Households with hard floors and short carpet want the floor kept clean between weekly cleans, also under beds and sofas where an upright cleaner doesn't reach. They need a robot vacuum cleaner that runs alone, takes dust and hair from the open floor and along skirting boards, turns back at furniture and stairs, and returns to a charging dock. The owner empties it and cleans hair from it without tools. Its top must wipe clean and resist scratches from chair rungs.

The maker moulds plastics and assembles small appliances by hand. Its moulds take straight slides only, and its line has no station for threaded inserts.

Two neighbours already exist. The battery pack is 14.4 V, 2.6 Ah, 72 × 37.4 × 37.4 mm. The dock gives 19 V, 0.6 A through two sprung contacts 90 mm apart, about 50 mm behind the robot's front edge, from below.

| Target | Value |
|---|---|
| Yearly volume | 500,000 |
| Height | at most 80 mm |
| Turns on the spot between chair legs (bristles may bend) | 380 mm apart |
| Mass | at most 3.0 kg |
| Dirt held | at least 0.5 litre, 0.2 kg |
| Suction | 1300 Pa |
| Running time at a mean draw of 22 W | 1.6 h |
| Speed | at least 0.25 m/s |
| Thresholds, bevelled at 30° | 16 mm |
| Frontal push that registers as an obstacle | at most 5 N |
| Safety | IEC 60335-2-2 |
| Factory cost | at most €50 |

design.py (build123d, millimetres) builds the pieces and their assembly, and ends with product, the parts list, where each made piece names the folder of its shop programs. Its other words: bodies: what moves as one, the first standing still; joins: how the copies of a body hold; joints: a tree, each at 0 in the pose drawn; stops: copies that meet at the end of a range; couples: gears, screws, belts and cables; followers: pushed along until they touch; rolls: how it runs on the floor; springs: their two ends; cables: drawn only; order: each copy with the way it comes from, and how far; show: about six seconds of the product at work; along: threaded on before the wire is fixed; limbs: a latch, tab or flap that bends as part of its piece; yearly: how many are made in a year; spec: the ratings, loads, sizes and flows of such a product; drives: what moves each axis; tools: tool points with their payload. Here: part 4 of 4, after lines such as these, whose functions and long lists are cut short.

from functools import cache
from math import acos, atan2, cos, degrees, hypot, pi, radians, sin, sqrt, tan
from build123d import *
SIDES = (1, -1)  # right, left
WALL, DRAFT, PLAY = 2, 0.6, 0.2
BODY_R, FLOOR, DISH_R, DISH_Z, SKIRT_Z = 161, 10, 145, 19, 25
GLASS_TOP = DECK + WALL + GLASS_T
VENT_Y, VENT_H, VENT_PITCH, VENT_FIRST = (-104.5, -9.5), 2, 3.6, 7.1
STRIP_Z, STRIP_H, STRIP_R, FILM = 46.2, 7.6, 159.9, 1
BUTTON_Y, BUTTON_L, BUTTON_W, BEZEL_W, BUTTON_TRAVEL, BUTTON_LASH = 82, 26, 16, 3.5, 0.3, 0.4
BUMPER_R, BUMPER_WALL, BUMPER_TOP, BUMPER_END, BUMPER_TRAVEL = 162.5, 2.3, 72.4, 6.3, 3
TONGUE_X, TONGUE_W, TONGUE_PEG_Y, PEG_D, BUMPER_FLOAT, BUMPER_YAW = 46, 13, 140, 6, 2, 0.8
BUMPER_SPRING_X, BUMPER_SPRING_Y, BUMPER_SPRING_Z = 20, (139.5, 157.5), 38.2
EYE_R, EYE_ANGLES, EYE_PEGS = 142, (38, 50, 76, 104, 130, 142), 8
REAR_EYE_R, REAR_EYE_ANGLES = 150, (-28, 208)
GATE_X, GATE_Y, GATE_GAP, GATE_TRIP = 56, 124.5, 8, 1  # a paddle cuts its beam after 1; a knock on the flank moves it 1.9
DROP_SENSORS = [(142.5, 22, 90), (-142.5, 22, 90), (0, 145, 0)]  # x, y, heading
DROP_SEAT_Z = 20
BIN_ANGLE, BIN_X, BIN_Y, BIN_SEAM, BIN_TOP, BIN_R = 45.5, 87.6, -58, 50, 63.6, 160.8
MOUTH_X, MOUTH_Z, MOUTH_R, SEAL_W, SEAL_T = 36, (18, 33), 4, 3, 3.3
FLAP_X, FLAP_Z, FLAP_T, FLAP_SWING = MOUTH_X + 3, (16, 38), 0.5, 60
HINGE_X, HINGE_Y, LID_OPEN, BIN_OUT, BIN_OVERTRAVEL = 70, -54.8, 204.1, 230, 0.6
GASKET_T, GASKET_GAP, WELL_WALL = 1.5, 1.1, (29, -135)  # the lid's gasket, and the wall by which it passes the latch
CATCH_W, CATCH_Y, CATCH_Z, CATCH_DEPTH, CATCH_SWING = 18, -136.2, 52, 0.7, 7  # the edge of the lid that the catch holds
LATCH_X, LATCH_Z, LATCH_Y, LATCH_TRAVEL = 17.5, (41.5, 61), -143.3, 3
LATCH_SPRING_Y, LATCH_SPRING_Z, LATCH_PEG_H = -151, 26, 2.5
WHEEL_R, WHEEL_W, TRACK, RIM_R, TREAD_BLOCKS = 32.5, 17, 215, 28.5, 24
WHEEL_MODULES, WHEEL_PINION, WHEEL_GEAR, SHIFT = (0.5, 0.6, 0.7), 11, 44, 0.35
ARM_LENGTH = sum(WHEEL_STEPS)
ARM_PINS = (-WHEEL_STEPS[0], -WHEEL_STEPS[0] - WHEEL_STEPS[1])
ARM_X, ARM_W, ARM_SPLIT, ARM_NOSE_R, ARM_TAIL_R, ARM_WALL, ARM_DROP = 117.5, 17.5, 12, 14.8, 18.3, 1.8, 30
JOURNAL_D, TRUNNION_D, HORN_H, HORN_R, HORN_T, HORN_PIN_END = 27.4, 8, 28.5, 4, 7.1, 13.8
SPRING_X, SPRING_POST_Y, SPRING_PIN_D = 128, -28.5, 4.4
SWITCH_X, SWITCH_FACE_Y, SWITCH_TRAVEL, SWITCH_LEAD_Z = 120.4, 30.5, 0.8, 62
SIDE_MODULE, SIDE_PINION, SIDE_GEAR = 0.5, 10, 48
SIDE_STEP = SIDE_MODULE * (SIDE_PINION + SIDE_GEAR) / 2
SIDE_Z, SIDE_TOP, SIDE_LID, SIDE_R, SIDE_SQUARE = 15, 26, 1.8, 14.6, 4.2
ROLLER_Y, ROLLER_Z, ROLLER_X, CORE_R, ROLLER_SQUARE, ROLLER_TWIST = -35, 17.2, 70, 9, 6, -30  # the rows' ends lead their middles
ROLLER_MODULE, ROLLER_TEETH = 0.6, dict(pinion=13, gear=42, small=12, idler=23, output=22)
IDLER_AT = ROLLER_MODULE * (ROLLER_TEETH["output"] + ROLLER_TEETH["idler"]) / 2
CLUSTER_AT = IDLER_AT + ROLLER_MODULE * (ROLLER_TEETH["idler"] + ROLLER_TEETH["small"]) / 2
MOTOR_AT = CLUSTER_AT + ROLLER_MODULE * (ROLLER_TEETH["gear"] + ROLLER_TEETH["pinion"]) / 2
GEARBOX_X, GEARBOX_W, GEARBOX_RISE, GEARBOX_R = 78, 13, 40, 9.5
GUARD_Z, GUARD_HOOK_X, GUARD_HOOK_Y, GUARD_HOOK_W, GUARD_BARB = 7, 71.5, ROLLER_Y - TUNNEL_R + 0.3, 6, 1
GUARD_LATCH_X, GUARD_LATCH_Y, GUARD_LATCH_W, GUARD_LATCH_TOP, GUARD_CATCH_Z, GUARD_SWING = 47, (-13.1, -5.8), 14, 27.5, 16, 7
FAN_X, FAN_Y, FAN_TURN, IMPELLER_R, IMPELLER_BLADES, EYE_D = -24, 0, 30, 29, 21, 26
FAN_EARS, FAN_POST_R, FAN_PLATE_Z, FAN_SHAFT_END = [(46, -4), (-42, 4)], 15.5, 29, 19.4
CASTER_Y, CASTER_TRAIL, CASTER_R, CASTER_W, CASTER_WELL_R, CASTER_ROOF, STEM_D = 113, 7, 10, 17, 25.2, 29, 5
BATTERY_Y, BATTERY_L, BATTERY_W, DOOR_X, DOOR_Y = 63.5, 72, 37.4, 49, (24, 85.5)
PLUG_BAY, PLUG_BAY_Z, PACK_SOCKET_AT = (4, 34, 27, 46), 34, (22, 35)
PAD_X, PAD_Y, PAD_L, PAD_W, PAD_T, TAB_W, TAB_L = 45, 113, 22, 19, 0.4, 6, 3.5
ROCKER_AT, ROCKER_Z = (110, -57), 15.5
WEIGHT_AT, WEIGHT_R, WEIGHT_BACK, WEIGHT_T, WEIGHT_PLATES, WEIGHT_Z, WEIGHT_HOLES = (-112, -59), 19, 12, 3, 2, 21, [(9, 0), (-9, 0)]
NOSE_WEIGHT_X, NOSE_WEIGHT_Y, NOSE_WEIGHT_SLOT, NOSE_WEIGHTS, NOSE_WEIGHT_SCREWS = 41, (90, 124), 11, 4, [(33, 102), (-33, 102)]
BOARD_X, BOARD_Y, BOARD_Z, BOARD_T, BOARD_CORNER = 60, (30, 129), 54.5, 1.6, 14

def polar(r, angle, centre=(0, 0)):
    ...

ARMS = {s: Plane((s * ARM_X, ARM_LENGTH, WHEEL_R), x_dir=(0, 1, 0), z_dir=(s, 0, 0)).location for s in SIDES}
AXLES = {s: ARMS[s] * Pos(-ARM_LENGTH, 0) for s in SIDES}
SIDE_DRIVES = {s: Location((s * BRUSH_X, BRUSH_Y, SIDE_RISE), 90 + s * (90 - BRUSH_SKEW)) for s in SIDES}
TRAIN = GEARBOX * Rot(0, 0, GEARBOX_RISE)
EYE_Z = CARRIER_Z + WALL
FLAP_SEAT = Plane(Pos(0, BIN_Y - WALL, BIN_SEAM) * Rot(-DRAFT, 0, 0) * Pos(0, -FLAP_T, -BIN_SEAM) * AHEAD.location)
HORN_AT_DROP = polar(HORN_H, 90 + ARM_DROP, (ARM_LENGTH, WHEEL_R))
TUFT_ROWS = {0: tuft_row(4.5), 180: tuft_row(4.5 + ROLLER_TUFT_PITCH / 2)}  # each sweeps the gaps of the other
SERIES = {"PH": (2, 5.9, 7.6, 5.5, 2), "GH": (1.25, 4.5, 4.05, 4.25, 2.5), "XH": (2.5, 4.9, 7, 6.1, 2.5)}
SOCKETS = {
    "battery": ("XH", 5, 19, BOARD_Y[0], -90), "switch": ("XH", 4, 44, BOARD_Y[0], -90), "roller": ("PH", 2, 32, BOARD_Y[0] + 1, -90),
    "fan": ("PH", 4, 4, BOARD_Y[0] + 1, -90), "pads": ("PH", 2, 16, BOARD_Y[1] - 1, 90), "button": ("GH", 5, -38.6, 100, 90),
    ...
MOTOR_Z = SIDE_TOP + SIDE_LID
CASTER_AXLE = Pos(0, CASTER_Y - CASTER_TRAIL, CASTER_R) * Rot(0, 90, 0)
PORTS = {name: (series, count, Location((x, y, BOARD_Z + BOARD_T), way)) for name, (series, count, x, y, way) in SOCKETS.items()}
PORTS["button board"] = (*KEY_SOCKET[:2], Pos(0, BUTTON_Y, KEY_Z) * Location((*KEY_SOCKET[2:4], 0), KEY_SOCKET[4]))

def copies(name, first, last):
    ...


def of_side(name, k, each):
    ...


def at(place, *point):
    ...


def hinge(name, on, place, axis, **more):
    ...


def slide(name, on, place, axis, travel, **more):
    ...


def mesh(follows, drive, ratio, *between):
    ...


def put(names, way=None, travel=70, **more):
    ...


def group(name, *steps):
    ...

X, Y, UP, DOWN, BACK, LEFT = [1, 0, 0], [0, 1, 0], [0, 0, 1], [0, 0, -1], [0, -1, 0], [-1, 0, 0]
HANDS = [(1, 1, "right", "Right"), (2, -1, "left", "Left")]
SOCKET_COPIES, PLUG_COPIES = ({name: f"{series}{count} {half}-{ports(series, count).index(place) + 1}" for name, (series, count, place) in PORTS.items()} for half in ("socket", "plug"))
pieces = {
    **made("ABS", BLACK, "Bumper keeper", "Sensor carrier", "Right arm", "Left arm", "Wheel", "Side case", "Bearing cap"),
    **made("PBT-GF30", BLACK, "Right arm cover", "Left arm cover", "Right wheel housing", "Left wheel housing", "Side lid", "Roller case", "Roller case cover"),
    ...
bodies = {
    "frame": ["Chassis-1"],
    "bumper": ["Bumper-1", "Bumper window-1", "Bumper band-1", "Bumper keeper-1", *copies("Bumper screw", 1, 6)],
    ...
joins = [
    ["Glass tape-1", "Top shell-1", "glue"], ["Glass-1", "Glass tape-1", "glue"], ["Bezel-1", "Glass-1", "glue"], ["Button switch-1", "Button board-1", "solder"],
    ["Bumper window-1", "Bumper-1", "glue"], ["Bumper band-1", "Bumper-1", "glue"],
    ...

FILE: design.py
joints = [
    # the bumper gives way backward, and swings toward a knock on its flank until its end meets the side panel
    slide("bumper", "frame", [0, TONGUE_PEG_Y, SKIRT_Z], BACK, BUMPER_TRAVEL, type="turn-slide", about=UP,
          range={"slide": [0, BUMPER_TRAVEL], "turn": [-BUMPER_YAW, BUMPER_YAW]}, after={"bumper.slide": BUMPER_TRAVEL / 2}),
    # in its lash the button lifts off the switch's plunger, which is listed with it
    slide("button", "frame", [0, BUTTON_Y, GLASS_TOP], DOWN, BUTTON_TRAVEL, range=[-BUTTON_LASH, BUTTON_TRAVEL], holds_by=["Button switch-1", "Button switch plunger-1"]),
    slide("bin", "frame", [0, BIN_Y, FLOOR + WALL], BACK, BIN_OUT, range=[-BIN_OVERTRAVEL, BIN_OUT], comes_out=True, after={"latch": LATCH_TRAVEL}),
    slide("latch", "bin", [0, LATCH_SPRING_Y, LATCH_Z[0]], DOWN, LATCH_TRAVEL),
    # it is the bin alone that is lifted while its lid is open, and the lid itself that pushes the catch aside
    hinge("lid", "bin", [0, HINGE_Y, BIN_SEAM], LEFT, range=[0, LID_OPEN], after={"latch": LATCH_TRAVEL, "bin": BIN_OUT, "lid catch": CATCH_SWING},
          holds_by=["Latch cap-1", "Bin lid-1"], lifted=True),
    hinge("roller", "frame", at(TRAIN), LEFT),
    hinge("roller idler", "frame", at(TRAIN, IDLER_AT, 0, 5), LEFT),
    hinge("roller gear", "frame", at(TRAIN, CLUSTER_AT, 0, 7), LEFT),
    hinge("roller rotor", "frame", at(TRAIN, MOTOR_AT, 0, 0), LEFT),
    hinge("fan", "frame", [FAN_X, FAN_Y, FAN_PLATE_Z + 4], UP),
    # the ring on the stem seals nothing: it keeps the caster in its well, and lets a pull of some 20 N draw it out for cleaning
    hinge("caster", "frame", [0, CASTER_Y, CASTER_ROOF + 5], UP),
    hinge("caster roller", "caster", at(CASTER_AXLE), LEFT),
]
limbs = [{"name": "lid catch", "of": "Latch cap-1", "box": [[-CATCH_W / 2 - 1, CATCH_Y - 2, BIN_SEAM], [CATCH_W / 2 + 1, WELL_WALL[1], LATCH_Z[1] - 0.1]],
          "at": [0, CATCH_Y - 1, LATCH_Z[1]], "axis": LEFT, "range": [0, CATCH_SWING]},
         {"name": "flap", "of": "Bin flap-1", "box": [[-FLAP_X - 1, BIN_Y - 5, FLAP_Z[0] - 1], [FLAP_X + 1, BIN_Y, MOUTH_Z[1]]],
          "at": at(FLAP_SEAT.location, MOUTH_Z[1], 0, 0), "axis": LEFT, "range": [0, FLAP_SWING]}]
couples = [
    mesh("roller idler", "roller", ROLLER_TEETH["output"] / ROLLER_TEETH["idler"], "Roller idler-1", "Socket gear-1"),
    mesh("roller gear", "roller idler", ROLLER_TEETH["idler"] / ROLLER_TEETH["small"], "Roller gear-1", "Roller idler-1"),
    mesh("roller rotor", "roller gear", ROLLER_TEETH["gear"] / ROLLER_TEETH["pinion"], "Roller pinion-1", "Roller gear-1"),
]
drives = [
    {"joint": "roller", "by": ["Roller motor-1", "Roller armature-1"], "rated": 0.045, "peak": 0.15, "speed": 6600, "brake": False},
    {"joint": "fan", "by": ["Fan stator-1", "Fan rotor-1"], "rated": 0.007, "peak": 0.015, "speed": 90000, "brake": False},
]
stops = [
    {"joint": "bumper.slide", "at": 0, "between": ["Bumper keeper-1", "Chassis-1"]}, {"joint": "bumper.slide", "at": BUMPER_TRAVEL, "between": ["Bumper keeper-1", "Chassis-1"]},
    {"joint": "button", "at": -BUTTON_LASH, "between": ["Button-1", "Top shell-1"]}, {"joint": "button", "at": BUTTON_TRAVEL, "between": ["Button switch plunger-1", "Button switch-1"]},
    {"joint": "bin", "at": -BIN_OVERTRAVEL, "between": ["Bin-1", "Chassis-1"]},
    {"joint": "latch", "at": 0, "between": ["Latch-1", "Latch cap-1"]}, {"joint": "latch", "at": LATCH_TRAVEL, "between": ["Latch-1", "Bin-1"]},
    *[{"joint": "lid", "at": angle, "between": ["Bin lid-1", "Bin-1"]} for angle in (0, LID_OPEN)],
]
springs = [{"copy": "Latch spring-1", "from": ["bin", [0, LATCH_SPRING_Y, LATCH_SPRING_Z]], "to": ["latch", [0, LATCH_SPRING_Y, LATCH_Z[0]]]}]
followers, modules = [], []

for k, s, side, Side in HANDS:
    arm, wheel, brush, out, inward = f"{side} arm", f"{side} wheel", f"{side} brush", [s, 0, 0], [-s, 0, 0]
    case, cover, housing = f"{Side} arm-1", f"{Side} arm cover-1", f"{Side} wheel housing-1"
    bodies |= {
        arm: [case, cover, f"Wheel motor-{k}", f"Axle bush-{k}", f"Hook washer-{k}", f"Hook screw-{k}", *of_side("Arm screw", k, 3), *of_side("Wheel motor screw", k, 2), *of_side("Arm pin", k, 2)],
        # two flats carry the wheel's torque; its screw forms its own thread, which locks it
        wheel: [f"Wheel-{k}", f"Tyre-{k}", f"Axle gear-{k}", f"Wheel screw-{k}"],
        f"{side} second gear": [f"Second gear-{k}"],
        f"{side} first gear": [f"First gear-{k}"],
        f"{wheel} rotor": [f"Wheel armature-{k}", f"Wheel pinion-{k}"],
        f"{wheel} switch": [f"Wheel switch plunger-{k}"],
        brush: [f"Spindle-{k}", f"Brush hub-{k}", *of_side("Tuft", k, 3)],
        f"{brush} gear": [f"Side gear-{k}"],
        f"{brush} rotor": [f"Side armature-{k}", f"Side pinion-{k}"],
    }
    joins += [
        [f"Side strip-{k}", "Top shell-1", "glue"], [f"Hinge pin-{k}", "Bin-1", "press"],
        [f"Charging pad-{k}", "Chassis-1", "stake"],  # its tabs are folded over
        *[[name, case, "press"] for name in (f"Axle bush-{k}", *of_side("Arm pin", k, 2))], *[[name, cover, "press"] for name in of_side("Arm pin", k, 2)],
        [f"Wheel pinion-{k}", f"Wheel armature-{k}", "press"], [f"Tyre-{k}", f"Wheel-{k}", "overmould"], [f"Wheel switch-{k}", housing, "press"],
        [f"Side pinion-{k}", f"Side armature-{k}", "press"], *[[f"Side pin-{k}", f"Side {half}-{k}", "press"] for half in ("case", "lid")],
        [f"Spindle bush-{k}", f"Side case-{k}", "press"],
        [f"Brush hub-{k}", f"Spindle-{k}", "snap"], *[[f"Brush hub-{k}", tuft, "overmould"] for tuft in of_side("Tuft", k, 3)],
    ]
    joints += [
        # the weight of the robot holds the arm at its upper stop, against the spring
        hinge(arm, "frame", at(ARMS[s]), X, range=[0, ARM_DROP], lifted=True),
        hinge(wheel, arm, at(AXLES[s]), LEFT),
        hinge(f"{side} second gear", arm, at(ARMS[s], ARM_PINS[1], 0, 9), LEFT),
        hinge(f"{side} first gear", arm, at(ARMS[s], ARM_PINS[0], 0, 9), LEFT),
        hinge(f"{wheel} rotor", arm, at(ARMS[s]), LEFT),
        slide(f"{wheel} switch", "frame", [s * SWITCH_X, SWITCH_FACE_Y, HORN_AT_DROP[1]], BACK, SWITCH_TRAVEL),
        hinge(brush, "frame", at(SIDE_DRIVES[s], 0, 0, SIDE_Z), [0, 0, s]),
        hinge(f"{brush} gear", "frame", at(SIDE_DRIVES[s], SIDE_STEP, 0, 21), [0, 0, s]),
        hinge(f"{brush} rotor", "frame", at(SIDE_DRIVES[s], 2 * SIDE_STEP, 0, MOTOR_Z), [0, 0, s]),
    ]
    couples += [
        mesh(f"{side} second gear", wheel, WHEEL_GEAR / WHEEL_PINION, f"Second gear-{k}", f"Axle gear-{k}"),
        mesh(f"{side} first gear", f"{side} second gear", WHEEL_GEAR / WHEEL_PINION, f"First gear-{k}", f"Second gear-{k}"),
        mesh(f"{wheel} rotor", f"{side} first gear", WHEEL_GEAR / WHEEL_PINION, f"Wheel pinion-{k}", f"First gear-{k}"),
        mesh(f"{brush} gear", brush, SIDE_GEAR / SIDE_PINION, f"Side gear-{k}", f"Spindle-{k}"),
        mesh(f"{brush} rotor", f"{brush} gear", SIDE_GEAR / SIDE_PINION, f"Side pinion-{k}", f"Side gear-{k}"),
    ]
    drives += [
        {"joint": wheel, "by": [f"Wheel motor-{k}", f"Wheel armature-{k}"], "rated": 0.1, "peak": 0.3, "speed": 510, "brake": False},
        {"joint": brush, "by": [f"Side motor-{k}", f"Side armature-{k}"], "rated": 0.03, "peak": 0.1, "speed": 900, "brake": False},
    ]
    latch_x, loop_y = s * GUARD_LATCH_X, sum(GUARD_LATCH_Y) / 2
    limbs += [{"name": f"{side} guard latch", "of": "Roller guard-1", "at": [latch_x, loop_y, GUARD_LATCH_TOP - 0.7], "axis": LEFT, "range": [0, GUARD_SWING],
               "box": [[latch_x - GUARD_LATCH_W / 2 - 0.5, loop_y, GUARD_Z], [latch_x + GUARD_LATCH_W / 2 + 0.5, GUARD_LATCH_Y[1] + 2, GUARD_LATCH_TOP + 1]]}]
    stops += [{"joint": arm, "at": angle, "between": [case, housing]} for angle in (0, ARM_DROP)]
    followers += [{"joint": f"{wheel} switch", "between": [f"Wheel switch plunger-{k}", case], "toward": -1}]
    springs += [
        {"copy": f"Wheel spring-{k}", "from": ["frame", [s * SPRING_X, SPRING_POST_Y + SPRING_PIN_D / 2, WHEEL_R + HORN_H]], "to": [arm, [s * SPRING_X, ARM_LENGTH - SPRING_PIN_D / 2, WHEEL_R + HORN_H]]},
        {"copy": f"Bumper spring-{k}", "from": ["frame", [s * BUMPER_SPRING_X, BUMPER_SPRING_Y[0], BUMPER_SPRING_Z]], "to": ["bumper", [s * BUMPER_SPRING_X, BUMPER_SPRING_Y[1], BUMPER_SPRING_Z]]},
    ]
    modules += [
        group(f"{side} tyred wheel", put(f"Wheel-{k}"), put(f"Tyre-{k}", in_place="poured")),
        group(f"{side} wheel module", put(case), put([f"Axle bush-{k}", *of_side("Arm pin", k, 2)], out, 30), put([f"Wheel motor-{k}", f"Wheel armature-{k}"], inward, 50),
              put(of_side("Wheel motor screw", k, 2), out, 30), put(f"Wheel pinion-{k}", out, 30),  # the pinion is wider than the motor's pilot hole, and goes on last
              put([f"First gear-{k}"], out, 30), put(f"Axle gear-{k}", out, 40), put(f"Second gear-{k}", out, 30), put(cover, out, 30), put(of_side("Arm screw", k, 3), out, 30),
              put(f"@{side} tyred wheel", inward, 50), put(f"Wheel screw-{k}", inward, 50), put(f"Hook washer-{k}", out, 20), put(f"Hook screw-{k}", out, 20)),
        group(f"{side} housing", put(housing), put([f"Wheel switch-{k}", f"Wheel switch plunger-{k}"], UP, 20)),
        group(f"{side} brush motor", put([f"Side motor-{k}", f"Side armature-{k}"]), put(f"Side pinion-{k}", DOWN, 20), put(f"Side lid-{k}", DOWN, 20), put(of_side("Side motor screw", k, 2), DOWN, 20)),
        group(f"{side} brush drive", put(f"Side case-{k}"), put([f"Spindle bush-{k}", f"Side pin-{k}"], UP, 20), put(f"Spindle-{k}", UP, 30), put(f"Side gear-{k}", UP, 20), put(f"@{side} brush motor", UP, 20)),
        group(f"{side} side brush", put(of_side("Tuft", k, 3)), put(f"Brush hub-{k}", in_place="poured")),
    ]

order = [
    *modules,
    group("roller motor", put(["Roller motor-1", "Roller armature-1"]), put("Roller pinion-1", X, 20)),
    group("roller case cover", put("Roller case cover-1"), put("Tail bush-1", LEFT, 10)),
    group("roller drive", put("Roller case-1"), put(["Roller gear pin-1", "Idler pin-1", "Socket bush-1"], X, 20), put("@roller motor", LEFT, 30), put(copies("Roller motor screw", 1, 2), X, 20), put("Socket gear-1", X, 20),
          put("Roller idler-1", X, 20), put("Roller gear-1", X, 20), put("@roller case cover", X, 20), put(copies("Roller case screw", 1, 3), X, 20)),
    group("impeller", put("Impeller-1"), put("Impeller shroud-1", UP, 10)),
    group("fan unit", put("Scroll-1"), put(copies("Grommet", 1, 2), DOWN, 20), put(copies("Grommet sleeve", 1, 2), UP, 20),
          put(["Fan stator-1", "Fan rotor-1"], DOWN, 30), put(copies("Fan motor screw", 1, 3), DOWN, 20), put("@impeller", UP, 20),
          put("Scroll lid-1", UP, 20), put("Duct-1", UP, 20), put(copies("Duct screw", 1, 3), UP, 20), put("Duct seal-1", BACK, 20), put("Duct cushion-1", DOWN, 30)),
    group("sensor bar", put("Sensor carrier-1"), put([*copies("Obstacle sensor", 1, 6), "Infrared receiver-1", *copies("Bumper gate", 1, 2)], UP, 30)),
    group("caster", put("Caster fork-1"), put("Caster stem-1", UP, 20), put("Caster roller-1", DOWN, 30), put("Caster pin-1", X, 50), put("Caster ring-1", UP, 10)),
    group("button board", put("Button board-1"), put(["Button switch-1", "Button switch plunger-1", SOCKET_COPIES["button board"]], UP, 10),
          put(PLUG_COPIES["button board"], Y, 10)),
    group("main board", put("Main board-1"), put([SOCKET_COPIES[name] for name in SOCKETS], UP, 10)),
    group("top", put("Top shell-1"), put("Glass tape-1", UP, 10), put("Glass-1", UP, 10), put("Bezel-1", UP, 10), put("Side strip-1", X, 20), put("Side strip-2", LEFT, 20), put("Button-1", DOWN, 50),
          put("@button board", DOWN, 50), put(copies("Button board screw", 1, 2), DOWN, 50)),
    group("bumper", put("Bumper-1"), put(["Bumper window-1", "Bumper band-1"], Y, 140)),
    group("bearing cap", put("Bearing cap-1"), put(["Roller bearing outer ring-1", "Roller bearing inner ring-1"], X, 10)),
    group("roller", put("Roller core-1"), put("Roller blade-1", in_place="poured"),
          *[put(of_side("Roller tuft", k, len(row)), [0, *polar(1, GEARBOX_RISE + 90 + a)], 20) for k, (a, row) in enumerate(TUFT_ROWS.items(), 1)],
          put("Roller plug-1", LEFT, 20), put("Roller pin-1", LEFT, 20), put("Felt washer-3", X, 20), put("Felt washer-4", LEFT, 20), put("@bearing cap", LEFT, 20)),
    group("guard", put("Roller guard-1"), put("Scraper-1", DOWN, 10)),
    group("filter", put("Filter tray-1"), put("Filter mesh-1", UP, 20), put("Filter foam-1", UP, 20), put("Pleated filter-1", UP, 20)),
    group("lid", put("Bin lid-1"), put("Lid gasket-1", DOWN, 10), put("@filter", DOWN, 30)),
    group("bin", put("Bin-1"), put("Bin flap-1", path=[[0, -8, 0], [0, 0, 50]]), put("Latch spring-1", UP, 50), put("Latch-1", UP, 30), put("@lid", UP, 30), put("Hinge pin-1", X, 60), put("Hinge pin-2", LEFT, 60), put("Latch cap-1", UP, 20)),
    put("Chassis-1"),
    put([*copies("Charging pad", 1, 2), "Power switch-1", "Battery socket-1", "Battery cushion-1"], DOWN, 50),
    put([*copies("Drop sensor", 1, 3), *copies("Infrared receiver", 2, 3), *copies("Felt washer", 1, 2)], UP),
    *[put(name, UP) for name in copies("Weight plate", 1, WEIGHT_PLATES)], put(copies("Weight screw", 1, 2), UP),
    *[put(name, UP) for name in copies("Nose weight", 1, NOSE_WEIGHTS)], put(copies("Nose weight screw", 1, 2), UP),
    put("Mouth seal-1", BACK, 100),
    put("@roller drive", UP), put(copies("Roller drive screw", 1, 2), UP),
    put("@fan unit", UP), put(copies("Fan screw", 1, 2), UP),
    *[put(f"@{side} {module}", UP) for _, _, side, _ in HANDS for module in ("wheel module", "housing", "brush drive")],
    put([*copies("Housing screw", 1, 6), *copies("Side drive screw", 1, 6)], UP), put(copies("Wheel spring", 1, 2), UP),
    put("@sensor bar", UP), put(copies("Carrier screw", 1, 4), UP),
    put("@main board", UP), put(copies("Board screw", 1, 3), UP),
    *[put([PLUG_COPIES[name] for name in SOCKETS if SOCKETS[name][4] == way], path=[[*polar(7, way), 0], [0, 0, 30]]) for way in (0, 45, 90, 135, 180, -90)],
    put("@bin", BACK, 120), put("@top", UP), put(copies("Body screw", 1, 8), DOWN),
    put(copies("Bumper spring", 1, 2), Y, 40), put("@bumper", Y, 170), put("Bumper keeper-1", DOWN, 30), put(copies("Bumper screw", 1, 6), DOWN, 30),
    # what the owner changes goes in last, from below
    put(["Battery-1", "Battery plug-1"], DOWN), put("Battery door-1", DOWN, 20), put(copies("Door screw", 1, 2), DOWN, 30), put("@caster", DOWN),
    put("@roller", path=[[-5.6, 0, 0], [0, 0, -50]]), put("@guard", DOWN, 30),
    put("@right side brush", DOWN, 20), put("@left side brush", DOWN, 20),
]


def lead(d, colours, *corners, start=None):
    """Wires side by side on the frame: straight runs between corners, which are rounded to three diameters and more. start: a free end on another body."""
    colours, corners = colours.split(), [Vector(corner) for corner in corners]
    ways = [(b - a).normalized() for a, b in zip(corners, corners[1:])]
    points = [*([start] if start else []), ("frame", corners[0], ways[0])]
    for corner, before, after in zip(corners[1:], ways, ways[1:]):
        back = max(3.3 * d * tan(radians(before.get_angle(after)) / 2), 1.5 * d)
        points += [("frame", corner - before * back, before), ("frame", corner + after * back, after)]
    points.append(("frame", corners[-1], ways[-1]))
    places = {1: [(0, 0, 0)], 2: [(1, 1, 1), (-1, -1, -1)]}.get(len(colours), [(1, 1, 1), (1, -1, -1), (-1, 1, -1), (-1, -1, 1)])
    return [{"d": d, "finish": f"{colour} plastic", "through": [[body, [round(v, 2) for v in Vector(point) + Vector(place) * d / 2], [round(v, 3) for v in way]] for body, point, way in points]}
            for colour, place in zip(colours, places)]


def into(name, across=0, run=6):
    """The last straight run of a lead, into the back of its plug."""
    series, _, place = PORTS[name]
    height, out = SERIES[series][3:]
    return [at(place, out + k, across, height / 2) for k in (run, 0)]


def on_side(side, *corners):
    return [(side * x, y, z) for x, y, z in corners]


def upward(place, z):
    return [place, (*place[:2], z)]


# Supply rails:
#   PACK, 14.4 V (12 to 16.8), 2.5 A with all motors running and 5.5 A for the second before a jam is cut off: the battery (6 A peak), by its five-wire lead
#     (plus and minus doubled, 3 A a contact, and the thermistor) and the plug in its bay, through a 6.3 A fuse
#   VBAT: PACK through the rocker switch, which cuts all drives; two contacts of 3 A each way
#   +3V3, 0.2 A of 2 A: the AP63203, which a diode each feeds from VBAT and from the dock; controller, encoders, sensors and lamps
#   DOCK, 19 V, 0.6 A: the two charging pads, by a wire each, to the BQ24650, which by itself, and with the rocker on or off, wakes a flat pack with 50 mA,
#     then charges it through the fuse at 0.5 A up to 16.76 V
# Loads and inputs, each by its own lead and plug to the socket of its name, one wire to a contact; PWM holds the 12 V motors to their voltage:
#   wheel motors, 0.25 A, limited to 0.6 A: a DRV8870 each; their Hall encoders: controller inputs; "wheel"
#   side-brush motors, 0.1 A, 0.6 A stalled: an AO3400A with shunt each; "brush"
#   roller motor, 0.7 A, cut off at 2 A: an AO3400A with shunt; "roller"
#   fan, 1 A, behind a 2 A fuse of its own: the driver on its stator board, set by PWM, with a tacho line; "fan"
#   drop sensors, obstacle sensors, receivers, bumper gates and wheel switches: controller inputs; "drop", "eye", "receiver", "gate", "lift"
#   start and stop button with its lamps: controller; "button", whose fifth contact takes no wire and keeps its plug from the sensors' sockets
#   There are no brakes: the bridges short the wheel motors
PH_Z, GH_Z = (BOARD_Z + BOARD_T + SERIES[series][3] / 2 for series in ("PH", "GH"))
EYE_TOP, DROP_TOP, UNDER_BOARD, OVER_GEARBOX = EYE_Z + 17, DROP_SEAT_Z + 8, BOARD_Z - 5, 60.5
POWER, REFLEX, RECEIVER = "red black red black", "red black brown white", "red black orange"
roller_tags = [at(TRAIN, MOTOR_AT + s * 10.85, 0, -41) for s in SIDES]
pad_eyes = [(s * PAD_X, PAD_Y + PAD_W / 2 - PAD_T - TAB_L + 0.4, FLOOR + WALL + PAD_T) for s in SIDES]
battery_end, (socket_x, socket_y), fan_tags_z = BATTERY_Y - BATTERY_W / 2, PACK_SOCKET_AT, FAN_PLATE_Z - 0.8
cables = [
    # the battery's own lead lies in a loop under its plug; the socket's lead goes on to the board
    *lead(1.4, POWER, (8, battery_end, 30), (8, socket_y, 30), (8, socket_y, 15), *upward((socket_x + 1.5, socket_y, 15), PLUG_BAY_Z - 13)),
    *lead(0.9, "white", (11.2, battery_end, 30), (11.2, socket_y, 30), (11.2, socket_y, 17.6), *upward((socket_x - 3.5, socket_y, 17.6), PLUG_BAY_Z - 13)),
    *lead(1.4, POWER, *upward((socket_x + 1.5, socket_y, PLUG_BAY_Z + 7), 47.5), (20.5, 16, 47.5), *into("battery", 1.5, 11.5)),
    *lead(0.9, "white", *upward((socket_x - 3.5, socket_y, PLUG_BAY_Z + 7), 49), (16, 16, 49), *into("battery", -3, 11.5)),
    *lead(1.1, "red black yellow blue", (FAN_X + 13, FAN_Y, fan_tags_z), *upward((22, FAN_Y, fan_tags_z), PH_Z), *into("fan", run=15)),
    *lead(1.2, "red", roller_tags[0], (31, *roller_tags[0][1:]), *into("roller", -1, 15)),
    *lead(1.2, "black", roller_tags[1], (32, *roller_tags[1][1:]), (33, 10, roller_tags[1][2]), *into("roller", 1, 19)),
    *lead(1.2, "red", *upward(pad_eyes[0], UNDER_BOARD), (17, 118, UNDER_BOARD), (17, 136, UNDER_BOARD), *into("pads", -1)),
    *lead(1.2, "black", *upward(pad_eyes[1], UNDER_BOARD), (-10, 114, UNDER_BOARD), (15, 114, UNDER_BOARD), (15, 136, UNDER_BOARD), *into("pads", 1)),
    # the button's lead lies in a loop, long enough to be plugged in before the top goes on
    *lead(0.8, "black white blue red", *into("button board", run=22)[::-1], *[(x, y, 62.5) for x, y in ((-45, 117.5), (-45, 66), (-29, 66))], (-29, 111.5, GH_Z), *into("button", run=9)),
    *lead(0.8, REFLEX, (-9.5, DROP_SENSORS[2][1], 24), (-22, DROP_SENSORS[2][1], 24), (-22, 132.5, 24), *into("front drop", run=4.5)),
    *lead(0.8, RECEIVER, *upward((-4, EYE_R, EYE_TOP), GH_Z), *into("front receiver", run=4.5)),
]
for k, s, side, _ in HANDS:
    near, far = sorted((at(SIDE_DRIVES[s], 2 * SIDE_STEP + 13 * i, 0, MOTOR_Z + 22.5) for i in SIDES), key=lambda tag: abs(tag[0]))
    rocker_tag, rear_eye = (ROCKER_AT[0] + 3.5 * s, ROCKER_AT[1], ROCKER_Z + 17.1), (*polar(REAR_EYE_R, REAR_EYE_ANGLES[0]), EYE_TOP)
    cables += [
        *lead(1.4, "red red", *upward(rocker_tag, OVER_GEARBOX), (90.5 + 1.5 * s, s - 43, OVER_GEARBOX), (84 + 1.5 * s, 12 + 1.5 * s, OVER_GEARBOX), *into("switch", 2.5 * s, 12 - 2 * s)),
        # free loops let the wheel motor turn with its arm
        *lead(1.2, "red black", (s * 70, 56, 46), *into(f"{side} wheel", -3 * s, 9), start=(f"{side} arm", at(ARMS[s], -9, 2 * s, -38.5), (-s, 0, 0))),
        *lead(0.8, RECEIVER, (s * 68, 60, 44), *into(f"{side} wheel", 2 * s, 7), start=(f"{side} arm", at(ARMS[s], -9, -2 * s, -38.5), (-s, 0, 0))),
        *lead(0.8, "blue black", *on_side(s, (SWITCH_X - 2.9, SWITCH_FACE_Y - 1, SWITCH_LEAD_Z), (91, SWITCH_FACE_Y - 1, SWITCH_LEAD_Z)), *into(f"{side} lift", run=17)),
        *lead(1.2, "red", *upward(far, PH_Z), *into(f"{side} brush", -s, 16)),
        *lead(1.2, "black", *upward(near, PH_Z), (s * 72, 88, PH_Z), *into(f"{side} brush", s, 9)),
        *lead(0.8, REFLEX, *on_side(s, *upward((*DROP_SENSORS[0][:2], DROP_TOP), GH_Z), (141, 62.5, GH_Z), (135.5, 73, GH_Z), (110, 76, GH_Z)), *into(f"{side} drop", run=22)),
        *lead(0.8, RECEIVER, *on_side(s, *upward(rear_eye, 63), (92, -42, 63), (89, 24, 63)), *into(f"{side} receiver", run=14)),
        *lead(0.8, RECEIVER, *on_side(s, (GATE_X, GATE_Y - 3, EYE_Z + 1.8), (GATE_X, 114, EYE_Z + 1.8), (67.5, 112, 44)), *into(f"{side} gate")),
        *lead(0.8, REFLEX, *on_side(s, *upward((*polar(EYE_R, EYE_ANGLES[0]), EYE_TOP), GH_Z), (84, 104, GH_Z)), *into(f"{side} outer eye", run=6)),
        *lead(0.8, REFLEX, *on_side(s, *upward((*polar(EYE_R, EYE_ANGLES[1]), EYE_TOP), GH_Z), (*polar(146, 60), GH_Z), (54, 135.5, GH_Z)), *into(f"{side} middle eye", run=5)),
        *lead(0.8, REFLEX, (s * 32, 139, EYE_TOP), *into(f"{side} inner eye", run=8.5)),
    ]

product = {
    "name": "Slim robot vacuum cleaner",
    "yearly": 500000,
    "pieces": pieces, "bodies": bodies, "joins": joins, "joints": joints, "couples": couples, "drives": drives,
    "limbs": limbs, "stops": stops, "followers": followers, "springs": springs, "cables": cables, "order": order,
    "rolls": {"along": Y, "wheels": [["right wheel", "Tyre-1"], ["left wheel", "Tyre-2"], ["caster roller", "Caster roller-1"]]},
    "tools": [{"on": "Bin-1", "at": [0, -105, 25], "payload_kg": 0.2}],
    "show": [
        {"move": {"button": BUTTON_TRAVEL}, "seconds": 0.2}, {"move": {"button": 0, "flap": FLAP_SWING}, "light": True, "seconds": 0.2},
        {"move": {"roll": 300, "right brush": 1440, "left brush": 1440, "roller": 4320, "fan": 8640}, "seconds": 2, "steady": True},
        {"move": {"bumper.slide": BUMPER_TRAVEL}, "seconds": 0.2},
        {"move": {"roll": 180, "bumper.slide": 0, "caster": 180, "right brush": 2160, "left brush": 2160, "roller": 6480, "fan": 12960}, "seconds": 1, "steady": True},
        {"move": {"flap": 0, "latch": LATCH_TRAVEL}, "seconds": 0.3}, {"move": {"bin": 145}, "seconds": 1}, {"move": {"lid catch": CATCH_SWING}, "seconds": 0.1}, {"move": {"lid": 105}, "seconds": 1},
    ],
    "spec": {"size": [325, 325, 72.4], "grams": 2600, "volts": 14.4, "watts": 22, "run_hours": 1.6,
             "flows": [{"of": "air", "bar": 0.013, "in": [0, ROLLER_Y - 14, FLOOR - 1], "out": [*polar(BODY_R - 1.5, 195), STRIP_Z + VENT_FIRST], "open": {"flap": FLAP_SWING}}]},
}
